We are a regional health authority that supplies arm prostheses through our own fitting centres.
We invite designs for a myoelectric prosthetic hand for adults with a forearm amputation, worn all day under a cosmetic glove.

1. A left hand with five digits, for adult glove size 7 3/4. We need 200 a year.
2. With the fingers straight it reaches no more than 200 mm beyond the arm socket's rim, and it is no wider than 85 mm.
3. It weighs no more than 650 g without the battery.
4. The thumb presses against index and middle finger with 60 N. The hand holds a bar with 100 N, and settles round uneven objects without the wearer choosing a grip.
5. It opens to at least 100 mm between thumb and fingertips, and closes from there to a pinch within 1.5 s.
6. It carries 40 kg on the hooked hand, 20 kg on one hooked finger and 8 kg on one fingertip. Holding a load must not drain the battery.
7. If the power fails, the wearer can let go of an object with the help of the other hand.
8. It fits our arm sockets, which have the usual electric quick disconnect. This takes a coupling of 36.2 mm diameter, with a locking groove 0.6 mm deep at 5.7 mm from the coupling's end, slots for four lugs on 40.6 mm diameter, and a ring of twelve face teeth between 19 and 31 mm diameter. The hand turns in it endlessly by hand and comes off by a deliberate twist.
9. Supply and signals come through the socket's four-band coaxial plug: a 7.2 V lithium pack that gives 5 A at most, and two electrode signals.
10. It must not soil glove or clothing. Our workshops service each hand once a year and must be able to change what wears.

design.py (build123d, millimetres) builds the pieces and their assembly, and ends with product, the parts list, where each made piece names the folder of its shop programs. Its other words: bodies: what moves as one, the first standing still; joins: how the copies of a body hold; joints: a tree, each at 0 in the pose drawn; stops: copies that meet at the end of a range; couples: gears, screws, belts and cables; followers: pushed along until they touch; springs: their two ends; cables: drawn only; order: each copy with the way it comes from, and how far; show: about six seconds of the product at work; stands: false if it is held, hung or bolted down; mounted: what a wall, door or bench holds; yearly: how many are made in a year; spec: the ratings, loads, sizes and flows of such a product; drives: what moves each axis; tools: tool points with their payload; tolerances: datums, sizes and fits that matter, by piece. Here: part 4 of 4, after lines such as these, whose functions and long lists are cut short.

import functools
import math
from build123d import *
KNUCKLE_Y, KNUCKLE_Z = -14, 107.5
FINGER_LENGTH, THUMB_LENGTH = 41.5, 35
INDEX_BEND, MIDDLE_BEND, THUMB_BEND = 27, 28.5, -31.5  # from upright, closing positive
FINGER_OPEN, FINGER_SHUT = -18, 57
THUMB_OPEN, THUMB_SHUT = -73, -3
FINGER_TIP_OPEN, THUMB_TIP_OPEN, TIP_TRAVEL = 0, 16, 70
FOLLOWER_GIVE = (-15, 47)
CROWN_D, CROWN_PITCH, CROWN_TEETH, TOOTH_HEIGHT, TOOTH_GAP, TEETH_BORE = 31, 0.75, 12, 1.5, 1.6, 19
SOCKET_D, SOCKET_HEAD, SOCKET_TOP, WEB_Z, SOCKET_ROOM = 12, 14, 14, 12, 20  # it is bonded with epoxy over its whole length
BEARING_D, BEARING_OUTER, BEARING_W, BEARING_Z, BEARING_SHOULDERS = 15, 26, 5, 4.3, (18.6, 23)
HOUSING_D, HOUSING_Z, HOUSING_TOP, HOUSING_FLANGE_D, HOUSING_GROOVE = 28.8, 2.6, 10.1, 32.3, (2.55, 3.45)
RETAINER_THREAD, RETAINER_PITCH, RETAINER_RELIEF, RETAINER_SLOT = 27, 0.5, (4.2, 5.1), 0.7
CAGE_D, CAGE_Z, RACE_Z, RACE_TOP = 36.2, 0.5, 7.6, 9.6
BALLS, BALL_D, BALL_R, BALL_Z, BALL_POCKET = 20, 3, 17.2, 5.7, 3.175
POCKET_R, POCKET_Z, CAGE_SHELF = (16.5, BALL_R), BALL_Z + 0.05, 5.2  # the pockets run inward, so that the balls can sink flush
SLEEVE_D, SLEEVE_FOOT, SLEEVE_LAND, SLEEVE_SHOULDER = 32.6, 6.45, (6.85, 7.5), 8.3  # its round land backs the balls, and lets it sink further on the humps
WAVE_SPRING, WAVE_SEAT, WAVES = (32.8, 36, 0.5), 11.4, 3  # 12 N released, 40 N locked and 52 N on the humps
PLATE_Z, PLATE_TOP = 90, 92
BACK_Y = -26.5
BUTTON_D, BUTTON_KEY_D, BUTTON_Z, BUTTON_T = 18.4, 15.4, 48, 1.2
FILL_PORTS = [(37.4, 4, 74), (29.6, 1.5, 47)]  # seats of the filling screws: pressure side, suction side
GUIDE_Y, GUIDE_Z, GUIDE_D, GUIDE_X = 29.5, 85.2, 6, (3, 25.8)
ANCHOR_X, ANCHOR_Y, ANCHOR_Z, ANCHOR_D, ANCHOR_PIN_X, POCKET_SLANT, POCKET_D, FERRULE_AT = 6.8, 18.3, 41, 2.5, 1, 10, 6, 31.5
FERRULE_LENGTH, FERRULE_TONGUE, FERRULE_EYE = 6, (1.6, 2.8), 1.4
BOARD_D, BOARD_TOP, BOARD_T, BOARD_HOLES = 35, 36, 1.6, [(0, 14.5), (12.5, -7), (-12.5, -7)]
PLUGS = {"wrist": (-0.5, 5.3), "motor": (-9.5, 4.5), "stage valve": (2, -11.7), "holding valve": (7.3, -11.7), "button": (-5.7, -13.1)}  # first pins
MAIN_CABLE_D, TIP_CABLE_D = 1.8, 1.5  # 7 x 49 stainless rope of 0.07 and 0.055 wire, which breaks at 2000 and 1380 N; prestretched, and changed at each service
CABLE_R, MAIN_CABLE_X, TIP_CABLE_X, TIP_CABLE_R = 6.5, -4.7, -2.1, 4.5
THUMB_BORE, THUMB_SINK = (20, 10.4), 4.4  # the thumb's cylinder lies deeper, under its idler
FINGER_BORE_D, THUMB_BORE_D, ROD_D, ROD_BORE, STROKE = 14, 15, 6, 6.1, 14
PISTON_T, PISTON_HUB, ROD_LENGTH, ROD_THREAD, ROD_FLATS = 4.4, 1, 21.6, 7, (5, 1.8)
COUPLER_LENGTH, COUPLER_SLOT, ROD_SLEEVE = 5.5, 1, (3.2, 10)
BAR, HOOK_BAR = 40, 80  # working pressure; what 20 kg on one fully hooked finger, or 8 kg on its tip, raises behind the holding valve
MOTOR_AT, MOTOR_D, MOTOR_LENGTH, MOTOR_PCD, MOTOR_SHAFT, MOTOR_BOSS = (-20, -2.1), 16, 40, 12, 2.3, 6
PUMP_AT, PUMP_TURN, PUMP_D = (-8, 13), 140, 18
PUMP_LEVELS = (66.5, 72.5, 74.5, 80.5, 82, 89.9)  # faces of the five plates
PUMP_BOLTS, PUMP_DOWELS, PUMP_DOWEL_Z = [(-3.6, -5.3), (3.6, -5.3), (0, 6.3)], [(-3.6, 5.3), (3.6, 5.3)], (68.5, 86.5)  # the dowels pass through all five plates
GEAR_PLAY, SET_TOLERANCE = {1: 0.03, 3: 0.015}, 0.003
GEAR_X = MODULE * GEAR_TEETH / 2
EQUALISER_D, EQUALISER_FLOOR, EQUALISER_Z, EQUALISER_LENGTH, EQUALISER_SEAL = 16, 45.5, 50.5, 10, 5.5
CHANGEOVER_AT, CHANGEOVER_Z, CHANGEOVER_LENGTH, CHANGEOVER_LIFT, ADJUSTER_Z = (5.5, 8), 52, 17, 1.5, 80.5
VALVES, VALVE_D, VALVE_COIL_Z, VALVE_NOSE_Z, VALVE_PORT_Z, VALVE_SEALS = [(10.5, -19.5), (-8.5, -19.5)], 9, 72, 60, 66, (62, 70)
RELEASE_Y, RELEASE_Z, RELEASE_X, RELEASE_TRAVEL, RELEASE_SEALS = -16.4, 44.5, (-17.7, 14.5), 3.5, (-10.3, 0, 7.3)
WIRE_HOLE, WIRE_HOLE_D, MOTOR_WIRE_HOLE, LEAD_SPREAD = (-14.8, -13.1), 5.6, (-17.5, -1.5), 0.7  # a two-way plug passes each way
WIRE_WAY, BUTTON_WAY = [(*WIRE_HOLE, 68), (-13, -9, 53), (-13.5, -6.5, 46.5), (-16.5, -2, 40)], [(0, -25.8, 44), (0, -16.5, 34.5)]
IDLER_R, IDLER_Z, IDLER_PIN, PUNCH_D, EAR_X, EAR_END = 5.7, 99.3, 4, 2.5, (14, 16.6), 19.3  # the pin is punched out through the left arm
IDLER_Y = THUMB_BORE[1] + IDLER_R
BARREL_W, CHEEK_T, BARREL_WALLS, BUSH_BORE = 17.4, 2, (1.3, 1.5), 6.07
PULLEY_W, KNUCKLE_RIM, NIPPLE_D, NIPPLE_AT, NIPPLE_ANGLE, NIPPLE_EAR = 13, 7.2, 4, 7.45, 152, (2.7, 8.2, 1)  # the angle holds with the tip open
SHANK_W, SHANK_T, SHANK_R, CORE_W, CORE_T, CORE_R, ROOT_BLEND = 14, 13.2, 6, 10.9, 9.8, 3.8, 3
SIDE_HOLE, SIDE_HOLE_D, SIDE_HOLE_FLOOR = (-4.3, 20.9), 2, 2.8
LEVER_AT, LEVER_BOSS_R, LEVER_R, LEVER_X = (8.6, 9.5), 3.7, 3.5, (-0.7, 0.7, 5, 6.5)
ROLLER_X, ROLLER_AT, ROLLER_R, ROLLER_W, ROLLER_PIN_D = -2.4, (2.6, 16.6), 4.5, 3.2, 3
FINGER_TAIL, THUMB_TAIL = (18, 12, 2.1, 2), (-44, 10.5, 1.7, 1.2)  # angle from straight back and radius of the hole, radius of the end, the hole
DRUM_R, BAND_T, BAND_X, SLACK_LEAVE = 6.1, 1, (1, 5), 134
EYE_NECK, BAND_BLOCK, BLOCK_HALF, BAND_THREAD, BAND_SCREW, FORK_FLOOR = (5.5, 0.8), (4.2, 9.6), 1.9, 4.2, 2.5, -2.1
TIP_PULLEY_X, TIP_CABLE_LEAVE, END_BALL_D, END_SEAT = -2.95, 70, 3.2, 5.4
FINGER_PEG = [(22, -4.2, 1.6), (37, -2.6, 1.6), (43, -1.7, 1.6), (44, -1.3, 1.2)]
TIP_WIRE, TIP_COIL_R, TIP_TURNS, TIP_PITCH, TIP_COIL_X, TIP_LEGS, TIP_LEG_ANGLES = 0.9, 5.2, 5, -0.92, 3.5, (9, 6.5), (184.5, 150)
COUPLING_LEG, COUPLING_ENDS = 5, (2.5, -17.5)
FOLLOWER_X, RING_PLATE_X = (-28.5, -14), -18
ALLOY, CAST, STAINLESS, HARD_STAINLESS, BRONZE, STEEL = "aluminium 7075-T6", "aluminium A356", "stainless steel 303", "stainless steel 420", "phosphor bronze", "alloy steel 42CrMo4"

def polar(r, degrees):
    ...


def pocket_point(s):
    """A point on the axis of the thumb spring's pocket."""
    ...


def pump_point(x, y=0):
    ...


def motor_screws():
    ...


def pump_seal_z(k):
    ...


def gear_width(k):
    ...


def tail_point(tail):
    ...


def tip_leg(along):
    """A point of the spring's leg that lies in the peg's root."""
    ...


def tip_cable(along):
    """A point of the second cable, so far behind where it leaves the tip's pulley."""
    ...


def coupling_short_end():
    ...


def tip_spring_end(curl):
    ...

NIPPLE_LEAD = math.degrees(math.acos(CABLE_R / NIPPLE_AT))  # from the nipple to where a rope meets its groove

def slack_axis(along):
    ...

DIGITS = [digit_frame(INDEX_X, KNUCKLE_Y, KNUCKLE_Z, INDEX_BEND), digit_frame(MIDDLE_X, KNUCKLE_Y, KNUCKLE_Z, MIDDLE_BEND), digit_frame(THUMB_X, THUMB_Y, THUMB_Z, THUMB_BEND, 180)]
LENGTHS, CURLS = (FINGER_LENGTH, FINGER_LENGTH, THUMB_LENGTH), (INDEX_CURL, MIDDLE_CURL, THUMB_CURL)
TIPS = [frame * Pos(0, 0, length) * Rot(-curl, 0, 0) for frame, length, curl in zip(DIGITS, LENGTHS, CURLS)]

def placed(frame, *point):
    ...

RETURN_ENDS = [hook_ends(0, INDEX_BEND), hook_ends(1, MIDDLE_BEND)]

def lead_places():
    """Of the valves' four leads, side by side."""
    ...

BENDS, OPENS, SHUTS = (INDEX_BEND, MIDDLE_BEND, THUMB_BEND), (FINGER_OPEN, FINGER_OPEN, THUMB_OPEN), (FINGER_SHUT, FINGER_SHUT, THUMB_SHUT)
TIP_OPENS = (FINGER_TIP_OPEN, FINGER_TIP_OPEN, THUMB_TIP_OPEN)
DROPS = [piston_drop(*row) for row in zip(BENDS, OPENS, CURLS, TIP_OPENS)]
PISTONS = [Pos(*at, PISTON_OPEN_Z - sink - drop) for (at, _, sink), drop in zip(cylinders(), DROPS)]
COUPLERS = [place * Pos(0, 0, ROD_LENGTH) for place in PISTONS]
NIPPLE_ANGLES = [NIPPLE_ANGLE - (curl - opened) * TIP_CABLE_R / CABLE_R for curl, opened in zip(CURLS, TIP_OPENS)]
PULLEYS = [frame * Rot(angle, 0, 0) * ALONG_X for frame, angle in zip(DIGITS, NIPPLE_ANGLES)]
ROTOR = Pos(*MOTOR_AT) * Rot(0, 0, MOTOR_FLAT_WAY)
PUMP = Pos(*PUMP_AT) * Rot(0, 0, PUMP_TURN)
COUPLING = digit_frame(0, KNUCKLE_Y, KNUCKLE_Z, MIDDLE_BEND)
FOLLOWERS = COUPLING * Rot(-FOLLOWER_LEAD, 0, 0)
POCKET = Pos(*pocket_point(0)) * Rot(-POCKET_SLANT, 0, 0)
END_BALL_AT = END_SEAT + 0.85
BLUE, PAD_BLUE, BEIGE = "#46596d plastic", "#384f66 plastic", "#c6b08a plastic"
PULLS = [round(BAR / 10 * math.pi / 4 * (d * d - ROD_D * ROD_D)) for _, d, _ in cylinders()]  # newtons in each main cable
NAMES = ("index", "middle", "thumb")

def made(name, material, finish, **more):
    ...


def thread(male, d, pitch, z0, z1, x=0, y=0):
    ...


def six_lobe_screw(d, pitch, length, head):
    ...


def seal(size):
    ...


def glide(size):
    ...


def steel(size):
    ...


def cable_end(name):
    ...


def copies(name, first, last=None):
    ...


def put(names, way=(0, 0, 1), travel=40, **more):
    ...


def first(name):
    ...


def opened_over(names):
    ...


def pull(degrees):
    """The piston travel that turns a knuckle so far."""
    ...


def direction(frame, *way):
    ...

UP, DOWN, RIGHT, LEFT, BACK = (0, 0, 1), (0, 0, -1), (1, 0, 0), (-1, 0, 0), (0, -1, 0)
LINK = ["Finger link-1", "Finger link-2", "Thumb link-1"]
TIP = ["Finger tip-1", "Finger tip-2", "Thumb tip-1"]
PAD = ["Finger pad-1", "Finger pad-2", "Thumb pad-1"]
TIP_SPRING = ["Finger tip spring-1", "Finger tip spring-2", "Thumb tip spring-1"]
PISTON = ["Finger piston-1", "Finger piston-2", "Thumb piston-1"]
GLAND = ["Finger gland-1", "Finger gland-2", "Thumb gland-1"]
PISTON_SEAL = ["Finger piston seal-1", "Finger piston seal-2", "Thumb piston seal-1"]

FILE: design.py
GLIDE = ["Finger glide ring-1", "Finger glide ring-2", "Thumb glide ring-1"]
GLAND_SEAL = ["Finger gland seal-1", "Finger gland seal-2", "Thumb gland seal-1"]
LINER_SEAL = ["Finger liner seal-1", "Finger liner seal-2", "Thumb liner seal-1"]
SPEEDS = (60, 60, 50)  # degrees a second
CORD_RATIO = 0.16  # mm of the thumb's return cord a degree: the mean of 0.13 to 0.18
PAD_POINTS = [(0, 5.5, 42), (0, 5.5, 42), (0, 3.5, 22)]

pieces = {
    **made("Race ring", STAINLESS, "stainless steel"), **made("Ball cage", "acetal (POM)", BEIGE), **made("Lock ring", "acetal (POM)", BEIGE), **made("Lock sleeve", STAINLESS, "stainless steel"),
    **made("Wrist hub", ALLOY, "aluminium", threads=[thread(True, BEARING_D, CROWN_PITCH, 0, BEARING_Z + CROWN_PITCH)]),
    **made("Wrist crown", STAINLESS, "stainless steel", threads=[thread(False, BEARING_D, CROWN_PITCH, TOOTH_HEIGHT, BEARING_Z)]),
    **made("Bearing housing", ALLOY, "dark grey anodised aluminium", threads=[thread(False, RETAINER_THREAD, RETAINER_PITCH, HOUSING_Z, RETAINER_RELIEF[0])]),
    **made("Bearing retainer", STAINLESS, "stainless steel", threads=[thread(True, RETAINER_THREAD, RETAINER_PITCH, HOUSING_Z, BEARING_Z)]),
    **made("Palm body", "PA12", BLUE),
    **made("Side cover", "PA12", BLUE), **made("Belt cover", "PA12", BLUE), **made("Guard", "PA12", BLUE), **made("Follower frame", "PA12", BLUE),
    **made("Controller board", "FR4", "green"), **made("Top plate", ALLOY, "aluminium"),
    **made("Motor pulley", ALLOY, "aluminium"), **made("Pump pulley", ALLOY, "aluminium"),
    **{k: v for name in ("Pump end plate", "Low stage plate", "Pump middle plate", "High stage plate", "Pump front plate") for k, v in made(name, ALLOY, "aluminium").items()},
    **{k: v for name in ("Spur gear", "Spur idler", "Helical gear", "Helical idler") for k, v in made(name, STEEL, "steel").items()},
    **made("Upper pump shaft", HARD_STAINLESS, "stainless steel"), **made("Lower pump shaft", HARD_STAINLESS, "stainless steel"),
    **made("Equaliser piston", "acetal (POM)", "white plastic"), **made("Changeover spool", STAINLESS, "stainless steel"),
    **made("Adjusting screw", "brass C360", "brass", threads=[thread(True, 6, 1, 5, 9)]),
    **made("Release spool", STAINLESS, "stainless steel"), **made("Release cap", STAINLESS, "stainless steel"),
    **{k: v for name in ("Finger piston", "Thumb piston") for k, v in made(name, STAINLESS, "stainless steel", threads=[thread(False, 4, 0.7, ROD_LENGTH, ROD_LENGTH - ROD_THREAD)]).items()},
    **made("Finger gland", ALLOY, "dark grey anodised aluminium"), **made("Thumb gland", ALLOY, "dark grey anodised aluminium"),
    **made("Cable coupling", "brass C360", "brass", threads=[thread(True, 4, 0.7, 0, -COUPLER_LENGTH)]),
    **made("Knuckle shaft", "hardened shaft steel", "chrome"), **made("Thumb shaft", "hardened shaft steel", "chrome"),
    **made("Finger link", CAST, "#8f8a82 anodised aluminium"), **made("Thumb link", CAST, "#8f8a82 anodised aluminium"),
    **made("Finger tip", HARD_STAINLESS, "#8f8a82 stainless steel"), **made("Thumb tip", HARD_STAINLESS, "#8f8a82 stainless steel"),
    **{k: v for name in ("Finger pad", "Thumb pad", "Ring finger pad", "Little finger pad") for k, v in made(name, "silicone", PAD_BLUE).items()},
    **made("Finger tip spring", "stainless spring steel 301", "stainless steel", flexible=True), **made("Thumb tip spring", "stainless spring steel 301", "stainless steel", flexible=True),
    **made("Coupling spring", "stainless spring steel 301", "#c9b79a stainless steel"),
    **made("Return spring", "stainless steel 304", "stainless steel"), **made("Thumb spring", "stainless steel 304", "stainless steel"),
    **made("Equaliser spring", "spring steel", "steel"), **made("Changeover spring", "spring steel", "steel"),
    **made("Knuckle bush", BRONZE, "bronze"), **made("Thrust washer", BRONZE, "bronze"), **made("Coupling bush", "acetal (POM)", "black plastic"), **made("Knuckle pulley", HARD_STAINLESS, "stainless steel"),
    **made("Lever", ALLOY, "aluminium"), **made("Lever pin", STEEL, "nickel"), **made("Lever roller", BRONZE, "bronze"), **made("Roller pin", STEEL, "nickel"),
    **made("Lever spacer", BRONZE, "#1e1c1a bronze"), **made("Cable nipple", STAINLESS, "stainless steel"), **made("Spring peg", STAINLESS, "stainless steel"),
    **made("Brake band", BRONZE, "bronze", threads=[{"male": False, "d": BAND_SCREW, "pitch": 0.45, "from": slack_axis(BAND_BLOCK[1]), "to": slack_axis(BAND_BLOCK[1] - BAND_THREAD)}]),
    **made("Tip pin", STEEL, "nickel"), **made("Tip pulley", BRONZE, "bronze"), **made("Thumb idler", BRONZE, "bronze"),
    **made("Spring post", STAINLESS, "stainless steel"), **made("Cord guide", STAINLESS, "stainless steel"), **made("Cord ferrule", "brass C360", "brass"),
    "Motor": {"bought": "brushed DC motor 16 x 40, 7.2 V, 11 mN m, 12000 rpm, with suppression capacitors", "finish": "steel", "grams": 32,
              "threads": [thread(False, 2, 0.4, 0, -4, x - MOTOR_AT[0], y - MOTOR_AT[1]) for x, y in motor_screws()]},
    "Motor rotor": {"bought": "brushed DC motor 16 x 40, 7.2 V, 11 mN m, 12000 rpm, with suppression capacitors", "finish": "steel", "grams": 10},
    "Belt": {"bought": "toothed belt GT2, 76 long, 3 wide", "material": "TPU", "finish": "black rubber", "grams": 0.3},
    "Solenoid valve": {"bought": "cartridge solenoid check valve 9 mm, 140 bar, 7.2 V 2 W", "finish": "stainless steel", "grams": 9},
    "Coaxial socket": {"bought": "4-band coaxial socket for the quick-disconnect wrist, turns endlessly, 5 A", "material": "PA6-GF30", "finish": "black plastic", "grams": 3},
    "Power button": {"bought": "self-adhesive membrane push switch, 18 mm", "material": "PET", "finish": "#465c78 plastic", "grams": 0.5},
    "Grommet": {"bought": "slit sealing grommet for a 5.6 mm hole and four leads of 0.8", "material": "rubber EPDM", "finish": "black rubber"},
    "Wave spring": {"bought": "wave spring 32.8 x 36 x 0.5, 3 waves, free height 2.15, 35 N/mm", "material": "stainless spring steel 301", "finish": "stainless steel", "flexible": True},
    "Shaft seal": {"bought": "PTFE rotary lip seal 3 x 7 x 2.4", "material": "PTFE", "finish": "white plastic", "flexible": True},
    "Stage seal": {"bought": "PTFE rotary lip seal 3 x 4.6 x 1.2, 60 bar", "material": "PTFE", "finish": "white plastic", "flexible": True},
    "Sealing washer": {"bought": "copper sealing washer 3.2 x 7 x 0.5", "material": "copper", "finish": "copper"},
    "Shaft washer": {"bought": "ISO 7092 washer M4, A2", "material": "stainless steel 304", "finish": "stainless steel"},
    "Wrist bearing inner ring": {"bought": "crossed roller bearing 15 x 26 x 5, greased", "finish": "steel", "grams": 5},
    "Wrist bearing outer ring": {"bought": "crossed roller bearing 15 x 26 x 5, greased", "finish": "steel", "grams": 7},
    "Wrist ball": steel("BALL 3"), "Insert": {"bought": "INSERT M2.5x5"}, "Filling insert": {"bought": "INSERT M3x5"}, "Adjuster insert": {"bought": "INSERT M6x6"},
    "Flange screw": steel("ISO4762 M2.5x8, thread lock"), "Pump bolt": steel("ISO4762 M1.6x20, thread lock"), "Guard screw": steel("ISO4762 M2x4, thread lock"),
    "Motor set screw": steel("ISO4026 M1.6x2, thread lock"), "Pump set screw": steel("ISO4026 M2x4, thread lock"),
    "Filling screw": {"bought": "six-lobe button head screw M3x4, A4-80", "material": "stainless steel 316", "finish": "stainless steel", "threads": [thread(True, 3, 0.5, 0, -4)]},
    "Belt cover screw": steel("ISO7380 M2.5x4, thread lock"), "Shaft screw": steel("ISO7380 M4x8, thread lock"),
    "Cover screw": steel("TAPPING 2.2x5"), "Board screw": steel("TAPPING 2.2x6.5"), "Band screw": steel("ISO4762 M2.5x10, A4-80, thread lock"),
    "Plate screw": six_lobe_screw(2.5, 0.45, 8, 1.3), "Cap screw": six_lobe_screw(2.5, 0.45, 10, 1.3), "Pivot screw": six_lobe_screw(2.5, 0.45, 6, 1.3),
    "Motor screw": six_lobe_screw(2, 0.4, 5, 1.1), "Lever screw": six_lobe_screw(3, 0.5, 6, 1.5), "Thumb screw": six_lobe_screw(4, 0.7, 8, 2.3),
    "Pump idler pin": steel("ISO 8734 hardened dowel pin 3x16"), "Pump clocking pin": steel("ISO2338 2x4"), "Idler pin": steel("ISO 8734 hardened dowel pin 4x14"),
    "Pump dowel": steel("ISO2338 2x18"), "Plate dowel": steel("ISO2338 2x8"), "Flange dowel": steel("ISO2338 2x8"),
    "Anchor pin": steel("ISO 8752 spring pin 2.5x16"), "Rod sleeve": cable_end("stop sleeve 3.2 x 10"), "Cable ball": cable_end("ball end 3.2"),
    "Pump O-ring": seal("16.5x1"), "Valve O-ring": seal("3x1"), "Adjuster O-ring": seal("3x1"), "Changeover O-ring": seal("2.8x1"), "Release O-ring": seal("2.8x1"),
    "Finger piston seal": seal("10.5x1.5"), "Finger gland seal": seal("14x1"), "Finger liner seal": seal("15x1"),
    "Thumb piston seal": seal("11.5x1.5"), "Thumb gland seal": seal("15x1"), "Thumb liner seal": seal("16x1"),
    "Equaliser seal": seal("12.5x1.5"), "Rod seal": seal("6.5x1.5"), "Filling seal": seal("4x1"),
    "Finger glide ring": glide("13.5 x 14"), "Thumb glide ring": glide("14.5 x 15"), "Equaliser glide ring": glide("15.5 x 16"), "Rod glide ring": glide("6 x 6.5"),
}

PUMP_PLATES = ["Pump end plate-1", "Low stage plate-1", "Pump middle plate-1", "High stage plate-1", "Pump front plate-1"]
bodies = {
    "arm socket": ["Race ring-1", "Ball cage-1", "Bearing housing-1", "Bearing retainer-1", "Wrist bearing outer ring-1", "Wave spring-1", *copies("Wrist ball", 1, BALLS)],  # what the socket holds still; the balls stay out in its groove
    "lock sleeve": ["Lock sleeve-1", "Lock ring-1"],
    "palm": ["Palm body-1", "Top plate-1", "Grommet-1", "Wrist hub-1", "Wrist bearing inner ring-1", "Wrist crown-1", "Coaxial socket-1", *copies("Flange screw", 1, 6), "Flange dowel-1", *copies("Insert", 1, 14),
             *copies("Filling insert", 1, 2), *copies("Filling seal", 1, 2), *copies("Sealing washer", 1, 2), *copies("Filling screw", 1, 2), "Side cover-1", *copies("Cover screw", 1, 2), "Power button-1",
             "Controller board-1", *copies("Board screw", 1, 3), *copies("Plate screw", 1, 8), *copies("Plate dowel", 1, 2), "Motor-1", *copies("Motor screw", 1, 2), "Belt-1", "Belt cover-1", *copies("Belt cover screw", 1, 2),
             *PUMP_PLATES, "Pump idler pin-1", "Pump clocking pin-1", *copies("Pump dowel", 1, 2), *copies("Pump bolt", 1, 3), *copies("Pump O-ring", 1, 3), "Shaft seal-1", "Stage seal-1",
             "Equaliser spring-1", "Changeover spring-1", "Adjusting screw-1", "Adjuster insert-1", *copies("Solenoid valve", 1, 2), *copies("Valve O-ring", 1, 4), "Adjuster O-ring-1",
             *GLAND, *GLAND_SEAL, *LINER_SEAL, *copies("Rod seal", 1, 3), *copies("Rod glide ring", 1, 3), "Knuckle shaft-1", *copies("Shaft washer", 1, 2), *copies("Shaft screw", 1, 2), "Thumb shaft-1", *copies("Thumb screw", 1, 2),
             "Spring post-1", *copies("Return spring", 1, 2), "Idler pin-1", "Cord guide-1", "Anchor pin-1", "Thumb spring-1", "Guard-1", *copies("Guard screw", 1, 2)],
    "motor rotor": ["Motor rotor-1", "Motor pulley-1", "Motor set screw-1"],
    "pump shaft": ["Upper pump shaft-1", "Lower pump shaft-1", "Spur gear-1", "Helical gear-1", "Pump pulley-1", "Pump set screw-1"],
    "spur idler": ["Spur idler-1"], "helical idler": ["Helical idler-1"],
    "equaliser": ["Equaliser piston-1", "Equaliser seal-1", "Equaliser glide ring-1"], "changeover spool": ["Changeover spool-1", "Changeover O-ring-1"],
    "release spool": ["Release spool-1", *copies("Release cap", 1, 2), *copies("Cap screw", 1, 2), *copies("Release O-ring", 1, 3)],
    "followers": ["Follower frame-1", "Ring finger pad-1", "Little finger pad-1"], "cord ferrule": ["Cord ferrule-1"], "thumb idler": ["Thumb idler-1"],
}
joins = [  # the wrist crown, the bearing's retainer and the cable couplings are screwed in with thread lock
    ["Bearing housing-1", "Ball cage-1", "snap"],
    ["Lock ring-1", "Lock sleeve-1", "press"], ["Race ring-1", "Ball cage-1", "press"], ["Coaxial socket-1", "Wrist hub-1", "glue"], ["Power button-1", "Palm body-1", "glue"],
    *([insert, "Palm body-1", "press"] for insert in (*copies("Insert", 1, 14), *copies("Filling insert", 1, 2), "Adjuster insert-1", "Cord guide-1", "Anchor pin-1", *copies("Plate dowel", 1, 2), "Flange dowel-1")),  # the inserts are melted in
    *([name, "Pump middle plate-1", "press"] for name in ("Pump idler pin-1", *copies("Pump dowel", 1, 2), "Stage seal-1")),
    ["Pump clocking pin-1", "Pump front plate-1", "press"], ["Shaft seal-1", "Pump front plate-1", "press"],
    ["Spur gear-1", "Upper pump shaft-1", "press"], ["Helical gear-1", "Lower pump shaft-1", "press"],
    ["Grommet-1", "Top plate-1", "press"], ["Spring post-1", "Top plate-1", "press"], ["Idler pin-1", "Top plate-1", "press"],
    ["Ring finger pad-1", "Follower frame-1", "press"], ["Little finger pad-1", "Follower frame-1", "press"],
]
joints = [
    {"name": "wrist", "type": "hinge", "on": "arm socket", "moves": "palm", "at": [0, 0, RACE_Z], "axis": UP, "holds_by": ["Lock sleeve-1", "Wrist hub-1"]},  # under load the socket's detent holds it too, in the crown's teeth
    {"name": "lock", "type": "slide", "on": "arm socket", "moves": "lock sleeve", "at": [0, 0, RACE_TOP], "axis": UP, "range": [CAGE_SHELF - SLEEVE_FOOT, 0]},
    {"name": "motor", "type": "hinge", "on": "palm", "moves": "motor rotor", "at": [*MOTOR_AT, PLATE_Z], "axis": UP},
    {"name": "pump", "type": "hinge", "on": "palm", "moves": "pump shaft", "at": [*pump_point(GEAR_X), PUMP_LEVELS[4]], "axis": UP},
    {"name": "spur idler", "type": "hinge", "on": "palm", "moves": "spur idler", "at": [*pump_point(-GEAR_X), pump_seal_z(3)], "axis": UP},
    {"name": "helical idler", "type": "hinge", "on": "palm", "moves": "helical idler", "at": [*pump_point(-GEAR_X), pump_seal_z(1)], "axis": UP},
    {"name": "equaliser", "type": "slide", "on": "palm", "moves": "equaliser", "at": [*PUMP_AT, EQUALISER_Z], "axis": UP, "holds_by": "load",
     "range": [EQUALISER_FLOOR - EQUALISER_Z, PUMP_LEVELS[0] - 1.6 - EQUALISER_Z - EQUALISER_LENGTH]},
    {"name": "changeover", "type": "slide", "on": "palm", "moves": "changeover spool", "at": [*CHANGEOVER_AT, CHANGEOVER_Z + 10], "axis": UP, "range": [0, CHANGEOVER_LIFT], "holds_by": "load"},
    {"name": "release", "type": "slide", "on": "palm", "moves": "release spool", "at": [0, RELEASE_Y, RELEASE_Z], "axis": RIGHT, "range": [0, RELEASE_TRAVEL], "holds_by": ["Release O-ring-2", "Palm body-1"]},
]
couples = [
    {"follows": "pump", "drive": "motor", "between": ["Pump pulley-1", "Motor pulley-1"], "belt": "Belt-1"},
    {"follows": "spur idler", "drive": "pump", "ratio": -1, "between": ["Spur idler-1", "Spur gear-1"]},
    {"follows": "helical idler", "drive": "pump", "ratio": -1, "between": ["Helical idler-1", "Helical gear-1"]},
]
stops = [
    {"joint": "release", "at": 0, "between": ["Release cap-2", "Palm body-1"]}, {"joint": "release", "at": RELEASE_TRAVEL, "between": ["Release cap-1", "Palm body-1"]},
    {"joint": "changeover", "at": 0, "between": ["Changeover spool-1", "Palm body-1"]}, {"joint": "changeover", "at": CHANGEOVER_LIFT, "between": ["Changeover spool-1", "Adjusting screw-1"]},
    {"joint": "followers", "at": FOLLOWER_GIVE[0], "between": ["Follower frame-1", LINK[1]]}, {"joint": "followers", "at": FOLLOWER_GIVE[1], "between": ["Follower frame-1", "Top plate-1"]},
    {"joint": "lock", "at": CAGE_SHELF - SLEEVE_FOOT, "between": ["Lock sleeve-1", "Ball cage-1"]}, {"joint": "lock", "at": 0, "between": ["Lock sleeve-1", "Wrist hub-1"]},
]
followers = [{"joint": "lock", "between": ["Lock sleeve-1", "Wrist hub-1"], "toward": 1}]
drives = [{"joint": "motor", "by": ["Motor-1", "Motor rotor-1"], "rated": 0.011, "peak": 0.0125, "speed": 60000}]  # oil carries the drive on from the pump to the pistons
springs = [
    {"copy": "Wave spring-1", "from": ["arm socket", [0, 0, RACE_TOP]], "to": ["lock sleeve", [0, 0, WAVE_SEAT]]},
    {"copy": "Equaliser spring-1", "from": ["palm", [*PUMP_AT, EQUALISER_FLOOR]], "to": ["equaliser", [*PUMP_AT, EQUALISER_Z + EQUALISER_LENGTH - 2]]},
    {"copy": "Changeover spring-1", "from": ["changeover spool", [*CHANGEOVER_AT, CHANGEOVER_Z + CHANGEOVER_LENGTH]], "to": ["palm", [*CHANGEOVER_AT, ADJUSTER_Z]]},
    {"copy": "Thumb spring-1", "from": ["palm", pocket_point(-ANCHOR_D / 2)], "to": ["cord ferrule", pocket_point(FERRULE_AT + FERRULE_EYE)]},
    *({"copy": f"Return spring-{k + 1}", "from": [f"{NAMES[k]} link", start], "to": ["palm", end]} for k, (start, end) in enumerate(RETURN_ENDS)),
    {"copy": "Coupling spring-1", "from": ["middle link", placed(COUPLING, COUPLING_ENDS[0], *SIDE_HOLE)], "to": ["followers", placed(COUPLING, COUPLING_ENDS[1], *coupling_short_end())]},
]
tools, tendons, digit_steps = [], [], []

for k, (name, frame, tip) in enumerate(zip(NAMES, DIGITS, TIPS)):
    n, closing = k + 1, direction(frame, -1, 0, 0)
    one = lambda piece: f"{piece}-{n}"
    lever_screws, screws = (copies(piece, 2 * k + 1, 2 * k + 2) for piece in ("Lever screw", "Pivot screw"))
    pegs = [one("Spring peg")] * (k < 2)
    bodies |= {
        f"{name} link": [LINK[k], one("Knuckle bush"), one("Thrust washer"), *pegs, one("Lever pin"), one("Lever spacer"), one("Brake band"), one("Band screw"), one("Tip pin"), TIP_SPRING[k],
                         *lever_screws, *screws, *["Coupling bush-1", "Coupling spring-1"] * (k == 1)],
        f"{name} tip": [TIP[k], PAD[k], one("Tip pulley"), one("Cable ball")],
        f"{name} pulley": [one("Knuckle pulley"), one("Cable nipple")],
        f"{name} lever": [one("Lever"), one("Roller pin")],
        f"{name} roller": [one("Lever roller")],
        f"{name} piston": [PISTON[k], PISTON_SEAL[k], GLIDE[k], one("Cable coupling"), one("Rod sleeve")],
    }
    joins += [*([part, LINK[k], "press"] for part in (one("Knuckle bush"), *pegs)), [PAD[k], TIP[k], "glue"], [one("Roller pin"), one("Lever"), "press"]]
    tip_range = [TIP_OPENS[k] - CURLS[k], TIP_OPENS[k] + TIP_TRAVEL - CURLS[k]]
    joints += [
        {"name": f"{name} knuckle", "type": "hinge", "on": "palm", "moves": f"{name} link", "at": placed(frame, 0, 0, 0), "axis": closing, "range": [OPENS[k] - BENDS[k], SHUTS[k] - BENDS[k]]},
        {"name": f"{name} tip", "type": "hinge", "on": f"{name} link", "moves": f"{name} tip", "at": placed(tip, 0, 0, 0), "axis": closing, "range": tip_range, "holds_by": "load"},  # the second cable curls it against its spring once the clutch slips
        {"name": f"{name} clutch", "type": "hinge", "on": f"{name} link", "moves": f"{name} pulley", "at": placed(frame, 0, 0, 0), "axis": closing},
        {"name": f"{name} lever", "type": "hinge", "on": f"{name} link", "moves": f"{name} lever", "at": placed(frame, 0, *LEVER_AT), "axis": closing, "range": [-1.5, 0], "holds_by": "load"},  # the second cable presses it on the band screw's head
        {"name": f"{name} roller", "type": "hinge", "on": f"{name} lever", "moves": f"{name} roller", "at": placed(frame, ROLLER_X, *ROLLER_AT), "axis": closing},
        {"name": f"{name} piston", "type": "slide", "on": "palm", "moves": f"{name} piston", "at": placed(PISTONS[k], 0, 0, 0), "axis": DOWN,
         "range": [-DROPS[k], STROKE - DROPS[k]]},  # the whole stroke: the knuckle's share and the tip's
    ]
    couples += [
        {"follows": f"{name} knuckle", "drive": f"{name} piston", "ratio": 1 / math.radians(CABLE_R), "cable": True},  # only until the link meets the work or a stop; then the clutch slips and the piston moves the tip
        {"follows": f"{name} clutch", "drive": f"{name} tip", "ratio": TIP_CABLE_R / CABLE_R, "cable": True},
    ]
    stops += [*({"joint": f"{name} tip", "at": end, "between": [TIP[k], LINK[k]]} for end in tip_range), {"joint": f"{name} knuckle", "at": SHUTS[k] - BENDS[k], "between": [LINK[k], "Top plate-1"]},
              {"joint": f"{name} knuckle", "at": OPENS[k] - BENDS[k], "between": [LINK[k], "Cord guide-1" if k == 2 else "Top plate-1"]},
              {"joint": f"{name} lever", "at": 0, "between": [one("Lever"), one("Band screw")]}]
    drives += [{"joint": f"{name} piston", "by": [GLAND[k], PISTON[k]], "rated": PULLS[k], "peak": PULLS[k], "speed": pull(SPEEDS[k]), "brake": True}]  # the brake is the holding valve
    springs += [{"copy": TIP_SPRING[k], "from": [f"{name} link", placed(tip, *tip_spring_end(CURLS[k]))], "to": [f"{name} tip", placed(tip, *tip_leg(TIP_LEGS[1]))]}]
    on_pulley = lambda body, x, angles: [[f"{name} {body}", placed(frame, x, *polar(CABLE_R, a))] for a in angles]
    in_nipple = lambda x: [f"{name} pulley", placed(frame, x, *polar(NIPPLE_AT, NIPPLE_ANGLES[k]))]
    slant = 21 if k == 2 else 15  # of the second cable, from the roller to the tip
    meets, leaves = BENDS[k] + (96 if k == 2 else 0), NIPPLE_ANGLES[k] - NIPPLE_LEAD
    tendons += [
        {"d": MAIN_CABLE_D, "finish": "stainless steel", "through": [
            [f"{name} piston", placed(COUPLERS[k], 0, 0, -COUPLER_LENGTH)], [f"{name} piston", placed(COUPLERS[k], 0, 0, 0)],
            *([["palm", (THUMB_BORE[0], IDLER_Y + dy, IDLER_Z + dz)] for dy, dz in (polar(IDLER_R, a) for a in (180, 156, 132, 108, 84))] if k == 2 else []),
            *on_pulley("link", MAIN_CABLE_X, (meets + (leaves - meets) * step / 4 for step in range(4))), *on_pulley("pulley", MAIN_CABLE_X, [leaves]), in_nipple(MAIN_CABLE_X)]},
        {"d": TIP_CABLE_D, "finish": "stainless steel", "through": [
            in_nipple(TIP_CABLE_X), *on_pulley("pulley", TIP_CABLE_X, (NIPPLE_ANGLES[k] + NIPPLE_LEAD, 205)), *on_pulley("link", TIP_CABLE_X, (240, 270, 300, 330, 0, 32)),
            *[[f"{name} lever", placed(frame, ROLLER_X, ROLLER_AT[0] + dy, ROLLER_AT[1] + dz)] for dy, dz in (polar(ROLLER_R, a) for a in (212, 187, 180 - slant))],
            *[[f"{name} tip", placed(tip, TIP_PULLEY_X, *polar(TIP_CABLE_R, a))] for a in (CURLS[k] - slant + (TIP_CABLE_LEAVE - CURLS[k] + slant) * step / 3 for step in range(3))], *[[f"{name} tip", placed(tip, *tip_cable(along))] for along in (0, 3, END_BALL_AT)]]},
    ]
    tools += [{"on": PAD[k], "at": placed(tip, *PAD_POINTS[k]), "payload_kg": 6 if k == 2 else 3}]  # a tripod grip of 60 N
    out, inward, palmar = direction(frame, 1, 0, 0), closing, direction(frame, 0, 1, 0)
    digit_steps += [
        {"group": f"{name} clutch", "steps": [
            {"group": f"{name} drum", "steps": [first(one("Knuckle pulley")), put(one("Cable nipple"), direction(PULLEYS[k], 0, 1, 0), 6)]},
            first(one("Lever")), put(one("Lever roller"), inward, 10), put(one("Roller pin"), inward, 10), put(one("Brake band"), direction(frame, 0, *polar(1, SLACK_LEAVE + 90)), 20),
            put(one("Band screw"), direction(frame, 0, *polar(1, SLACK_LEAVE - 90)), 12), put(f"@{name} drum", inward, 20)]},
        {"group": f"{name} tip", "steps": [
            {"group": f"{name} tip pulley", "steps": [first(one("Tip pulley")), put(TIP_SPRING[k], out, 10)]},
            first(TIP[k]), put(one("Cable ball"), direction(tip, 0, *polar(1, TIP_CABLE_LEAVE + 90)), 8), put(f"@{name} tip pulley", direction(tip, 0, *polar(1, TIP_LEG_ANGLES[1] + 90)), 20)]},
        {"group": name, "steps": [
            first(LINK[k]), *(put(peg, out, 8) for peg in pegs), put(f"@{name} clutch", palmar, 30), put(one("Knuckle bush"), out, 22), put(one("Thrust washer"), inward, 5), put(one("Lever spacer"), palmar, 15),
            put(one("Lever pin"), out, 20), put(lever_screws[0], out, 10), put(lever_screws[1], inward, 10),
            put(f"@{name} tip", direction(frame, 0, 0, 1), 25), put(one("Tip pin"), out, 15), put(screws[0], out, 10), put(screws[1], inward, 10),
            *([put("Coupling bush-1", LEFT, 5), put("Coupling spring-1", LEFT, 30), put("Follower frame-1", LEFT, 30)] if k == 1 else []), *([put("Thumb shaft-1", RIGHT, 25)] if k == 2 else [])]},
    ]

joints += [
    {"name": "followers", "type": "hinge", "on": "middle link", "moves": "followers", "at": [RING_PLATE_X, KNUCKLE_Y, KNUCKLE_Z], "axis": LEFT, "range": FOLLOWER_GIVE},
    {"name": "thumb idler", "type": "hinge", "on": "palm", "moves": "thumb idler", "at": [THUMB_BORE[0], IDLER_Y, IDLER_Z], "axis": RIGHT},
    {"name": "cord ferrule", "type": "slide", "on": "palm", "moves": "cord ferrule", "at": pocket_point(FERRULE_AT + 2.5), "axis": direction(POCKET, 0, 0, 1), "range": [round(CORD_RATIO * (end - THUMB_BEND), 2) for end in (THUMB_OPEN, THUMB_SHUT)]},
]
couples += [{"follows": "cord ferrule", "drive": "thumb knuckle", "ratio": CORD_RATIO, "cable": True}]
tendons += [{"d": 0.8, "finish": "stainless steel", "through": [
    ["cord ferrule", pocket_point(FERRULE_AT + 3)], ["cord ferrule", pocket_point(FERRULE_AT + 5.5)], *[["palm", (ANCHOR_X, GUIDE_Y + dy, GUIDE_Z + dz)] for dy, dz in (polar(GUIDE_D / 2 + 0.45, a) for a in (170, 130, 90))],
    ["thumb link", placed(DIGITS[2], BARREL_W / 2 + 0.5, *tail_point(THUMB_TAIL))]]}]

# Electrics
#   7.2 V, 5 A: the lithium pack in the arm socket, by the coaxial socket and J1; fuse and reverse protection on the board
#   3.3 V, 50 mA: regulator on the board, for the microcontroller
#   motor, 2 A lasting: H-bridge with current sensing, J2, two leads up the motor's well. The controller ends a grip at 2 A, which is 40 bar; the bridge itself trips at 2.2 A, or 45 bar
#   stage valve and holding valve (the brake), 0.3 A each: low-side switches with diodes, J3 and J5, twin leads over the top plate
#   electrodes, open and close: analogue inputs, by the coaxial socket and J1; power button: J4, of another series than J3 and J5, so that no valve's plug fits it
#   stop: the release spool vents the cylinders without power


def lead(d, colour, plug, pin, way):
    """From a terminal along its way to a pin of the board, which it meets from below, straight through its plug."""
    pitch, height = {"wrist": (2.5, 13), "motor": (2.5, 13), "button": (1.5, 7)}.get(plug, (1.25, 7))
    x, y, z = PLUGS[plug][0] + pin * pitch, PLUGS[plug][1], BOARD_TOP - BOARD_T
    return {"d": d, "finish": f"{colour} rubber", "through": [["palm", point] for point in (*way, (x, y, z - height), (x, y, z))]}


SLACK_LOOP = [(3, 0, 0), (3.6, 5, 1.8), (7, 35, 3), (10, 80, 3.3), (10.5, 130, 3.5), (9, 180, 3.8)]  # lets the wrist come off far enough to unplug it
leads = [lead(d, colour, "wrist", k, [(*polar(r, 225 - 90 * k + turn), SOCKET_TOP + z) for r, turn, z in SLACK_LOOP])
         for k, (d, colour) in enumerate(((0.8, "white"), (0.8, "grey"), (1.2, "black"), (1.2, "red")))]
leads += [lead(1.2, colour, "motor", k, [(MOTOR_AT[0] + 3.5, MOTOR_AT[1] + dy, PLATE_Z - MOTOR_LENGTH - 2), (-17, y - 0.4, 41), (-16.3, y, 35), (-15.3, y, 26), (-15.1, y + 0.2, 21), (-12.6 + k, y + 1.6, 17.6)])
          for k, (colour, dy, y) in enumerate((("red", 2, 1.3), ("black", -2, 0)))]

for k, (dx, dy) in enumerate(lead_places()):
    (x, y), (hx, hy), rise = VALVES[k // 2], WIRE_HOLE, 5.2 - 1.2 * (k // 2)
    over = [(x, y + dy, PLATE_TOP + 1.6), (x - 1, y + dy, PLATE_TOP + 3.8), *[(at, y - 0.5 + dy, PLATE_TOP + rise) for at in (x - 4, -6) if k < 2], (hx + 2.6 + dx, hy - 2.6 + dy, PLATE_TOP + rise)]
    down = [(hx + 0.3, hy - 0.3, PLATE_TOP + 2.6), (hx, hy, PLATE_TOP + 0.9), (hx, hy, PLATE_Z - 2), *WIRE_WAY, (-16.4, -1.6, 35), (-15.8, -2.4, 30), (-13.5, -4, 26), (-9, -6.5, 24.4), (-1 + 5 * (k // 2), -9.5, 24.4)]
    leads += [lead(0.8, "black", ("stage valve", "holding valve")[k // 2], k % 2, over + [(a + dx, b + dy, z) for a, b, z in down])]
leads += [lead(0.6, "white", "button", k, [(x + 0.7 * k - 0.35, y, z) for x, y, z in (
    (0, BACK_Y + BUTTON_T, BUTTON_WAY[0][2] - 0.5), (0, -21, 39.1), (0, -17.2, 35), (0, -16.6, 31), (-1, -15.5, 27), (-3.5, -13.5, 25.3))]) for k in (0, 1)]

order = [  # each digit comes with its two cables, and hangs by them while the coupling is screwed into its rod; each lead goes in with its plug, at the step of the piece that holds it
    first("Palm body-1"), put([*copies("Insert", 1, 8), "Adjuster insert-1"], UP, 10), put(copies("Insert", 9, 14), DOWN, 10), put(copies("Filling insert", 1, 2), RIGHT, 10), put(copies("Plate dowel", 1, 2), UP, 10), put("Flange dowel-1", DOWN, 10),
    {"group": "thumb spring", "steps": [first("Thumb spring-1"), put("Cord ferrule-1", direction(POCKET, 0, 0, 1), 10)]}, put("@thumb spring", direction(POCKET, 0, 0, 1), 60), put("Anchor pin-1", RIGHT, 30), put("Cord guide-1", RIGHT, 30),
    put("Equaliser spring-1", UP, 50), {"group": "equaliser", "steps": [first("Equaliser piston-1"), opened_over("Equaliser seal-1"), opened_over("Equaliser glide ring-1")]}, put("@equaliser", UP, 50),
    {"group": "upper shaft", "steps": [first("Upper pump shaft-1"), put("Spur gear-1", DOWN, 10)]},
    {"group": "lower shaft", "steps": [first("Lower pump shaft-1"), put("Helical gear-1", DOWN, 10)]},
    {"group": "pump", "steps": [
        first("Pump middle plate-1"), put("Stage seal-1", DOWN, 5), put(copies("Pump dowel", 1, 2), UP, 20), put("@lower shaft", DOWN, 12), put("Helical idler-1", direction(PUMP, -1, 0, 0), 12), put("Pump idler pin-1", UP, 20),
        put("Low stage plate-1", DOWN, 12), put("Pump end plate-1", DOWN, 12), put("@upper shaft", UP, 10), put("Spur idler-1", UP, 20), put("High stage plate-1", UP, 20), put("Pump front plate-1", UP, 20),
        put(copies("Pump bolt", 1, 3), DOWN, 25), put(["Shaft seal-1", "Pump clocking pin-1"], UP, 12), opened_over(copies("Pump O-ring", 1, 3))]},
    put("@pump", UP, 30),
    {"group": "changeover spool", "steps": [first("Changeover spool-1"), opened_over("Changeover O-ring-1")]}, put("@changeover spool", UP, 45), put("Changeover spring-1", UP, 30),
    {"group": "adjuster", "steps": [first("Adjusting screw-1"), opened_over("Adjuster O-ring-1")]}, put("@adjuster", UP, 20),
    *(step for k in (0, 1) for step in ({"group": f"valve {k + 1}", "steps": [first(f"Solenoid valve-{k + 1}"), opened_over(copies("Valve O-ring", 2 * k + 1, 2 * k + 2))]}, put(f"@valve {k + 1}", UP, 35))),
    *(step for k, name in enumerate(NAMES) for step in (
        {"group": f"{name} piston", "steps": [first(PISTON[k]), opened_over(PISTON_SEAL[k]), opened_over(GLIDE[k])]},
        {"group": f"{name} cylinder", "steps": [first(GLAND[k]), opened_over([GLAND_SEAL[k], f"Rod seal-{k + 1}"]), opened_over(f"Rod glide ring-{k + 1}"), put(f"@{name} piston", DOWN, 40)]},
        opened_over(LINER_SEAL[k]), put(f"@{name} cylinder", UP, 45))),
    {"group": "release spool", "steps": [first("Release spool-1"), opened_over(copies("Release O-ring", 1, 3)), put("Release cap-2", RIGHT, 10), put("Cap screw-2", RIGHT, 15)]},
    put("@release spool", RIGHT, 55), put("Release cap-1", LEFT, 15), put("Cap screw-1", LEFT, 15),
    put(["Motor-1", "Motor rotor-1"], UP, 50), put("Top plate-1", UP, 15), put([*copies("Plate screw", 1, 8), *copies("Motor screw", 1, 2)], UP, 12), put("Grommet-1", UP, 12),
    put(["Motor pulley-1", "Pump pulley-1"], UP, 10), put("Motor set screw-1", direction(ROTOR, 1, 0, 0), 4), put("Pump set screw-1", direction(PUMP, 1, 0, 0), 7),
    put("Belt-1", UP, 8), put("Belt cover-1", UP, 20), put(copies("Belt cover screw", 1, 2), UP, 10),
    put(copies("Filling seal", 1, 2), RIGHT, 10), put(copies("Sealing washer", 1, 2), RIGHT, 10), put(copies("Filling screw", 1, 2), RIGHT, 10),
    put(copies("Rod sleeve", 1, 3), UP, 30), put(copies("Cable coupling", 1, 3), UP, 20), put("Spring post-1", RIGHT, 35), put("Thumb idler-1", UP, 15), put("Idler pin-1", RIGHT, 30),
    *digit_steps, put("@middle", UP, 40), put("@index", UP, 40), put("Knuckle shaft-1", RIGHT, 75),
    put("Shaft washer-1", LEFT, 10), put("Shaft screw-1", LEFT, 12), put("Shaft washer-2", RIGHT, 10), put("Shaft screw-2", RIGHT, 12),
    put("@thumb", (0, 0.7, 0.7), 30), put("Thumb screw-1", LEFT, 12), put("Thumb screw-2", RIGHT, 12), put(copies("Return spring", 1, 2), (0, 1, 0), 50),  # the springs are stretched and hooked on
    put("Guard-1", UP, 12), put(copies("Guard screw", 1, 2), LEFT, 8),
    put("Power button-1", BACK, 10), put("Controller board-1", DOWN, 20), put(copies("Board screw", 1, 3), DOWN, 20), put("Side cover-1", LEFT, 15), put(copies("Cover screw", 1, 2), BACK, 15),
    {"group": "wrist hub", "steps": [first("Wrist hub-1"), put("Coaxial socket-1", UP, 25)]}, put("@wrist hub", DOWN, 10), put(copies("Flange screw", 1, 6), DOWN, 25),  # the socket is plugged in before the hub closes the palm
    {"group": "lock sleeve", "steps": [first("Lock sleeve-1"), put("Lock ring-1", UP, 10)]}, put("@lock sleeve", DOWN, 15), put("Wave spring-1", DOWN, 15),
    {"group": "wrist bearing", "steps": [first("Bearing housing-1"), put(["Wrist bearing outer ring-1", "Wrist bearing inner ring-1"], DOWN, 10), put("Bearing retainer-1", DOWN, 5)]},
    {"group": "ball race", "steps": [first("Ball cage-1"), put("@wrist bearing", DOWN, 12), put(copies("Wrist ball", 1, BALLS), UP, 10), put("Race ring-1", UP, 5)]}, put("@ball race", DOWN, 15), put("Wrist crown-1", DOWN, 12),
    *(put(pad, direction(tip, 0, 0, 1), 50) for pad, tip in zip(PAD, TIPS)), put(["Ring finger pad-1", "Little finger pad-1"], direction(FOLLOWERS, 0, 0, 1), 25),
]


def grip(fingers, finger_tips, thumb, thumb_tip, seconds, **more):
    moves = {"index piston": pull(fingers), "middle piston": pull(fingers + INDEX_BEND - MIDDLE_BEND), "thumb piston": pull(thumb), "index tip": finger_tips, "middle tip": finger_tips, "thumb tip": thumb_tip}
    return {"move": moves | more, "seconds": seconds}


def ground_width(x, y, z0, z1, *bores):
    return {"datums": [[x, y, z0], *([*at, (z0 + z1) / 2] for at in bores)], "features": [{"at": [x, y, z1], "place": SET_TOLERANCE}]}


product = {
    "name": "Myoelectric prosthetic hand",
    "yearly": 200,
    "pieces": pieces, "bodies": bodies, "joins": joins, "joints": joints, "stops": stops, "couples": couples, "followers": followers, "springs": springs,
    "drives": drives, "tools": tools, "cables": tendons + leads, "order": order,
    "tolerances": {"High stage plate": ground_width(0, -7, *PUMP_LEVELS[3:5], *PUMP_DOWELS),
                   **{name: ground_width(2, 0, -gear_width(3) / 2, gear_width(3) / 2, (0, 0)) for name in ("Spur gear", "Spur idler")}},
    "show": [
        grip(-44, -9.5, -40, -15, 1.2, motor=-720, wrist=45),  # a twist locks the wrist; open wide
        grip(29.5, -9.5, 4.5, -15, 1.3, motor=720),  # tripod pinch, with straight tips
        grip(-44, -9.5, -40, -15, 1.3, motor=-720, wrist=105),
        grip(-25, 45, -8, 20, 1.2, motor=720),  # power grip: the links stop on the object and the tips curl round it
        grip(0, 0, 0, 0, 1, motor=0, wrist=45),
    ],
    "stands": False, "mounted": ["Lock ring-1", "Ball cage-1"],
    "spec": {"grams": 575, "volts": 7.2, "watts": 36, "loads": [  # the watts are what the pack can give
        {"in": "Palm body-1", "bar": HOOK_BAR}, *({"in": name, "bar": HOOK_BAR} for name in GLAND[1:]),  # only between the holding valve and the pistons, and for minutes
        {"on": LINK[0], "newtons": 196, "way": direction(DIGITS[0], 0, *polar(1, 90 + FINGER_SHUT)), "at": placed(DIGITS[0], 0, SHANK_T / 2, FINGER_LENGTH - 6)},  # 20 kg hung on one finger, as it acts when that is fully hooked
        {"on": TIP[0], "newtons": 78, "way": direction(TIPS[0], 0, -1, 0), "at": placed(TIPS[0], 0, FINGER_PEG[0][2], PAD_POINTS[0][2])},  # 8 kg on a fingertip
    ], "flows": [
        {"of": "oil", "bar": BAR, "in": [FILL_PORTS[0][0] - 5.5, *FILL_PORTS[0][1:]], "out": [FILL_PORTS[1][0] - 6, *FILL_PORTS[1][1:]], "open": {"release": RELEASE_TRAVEL}, "shut": {"release": 0}, "bore": 0.5}]},
}
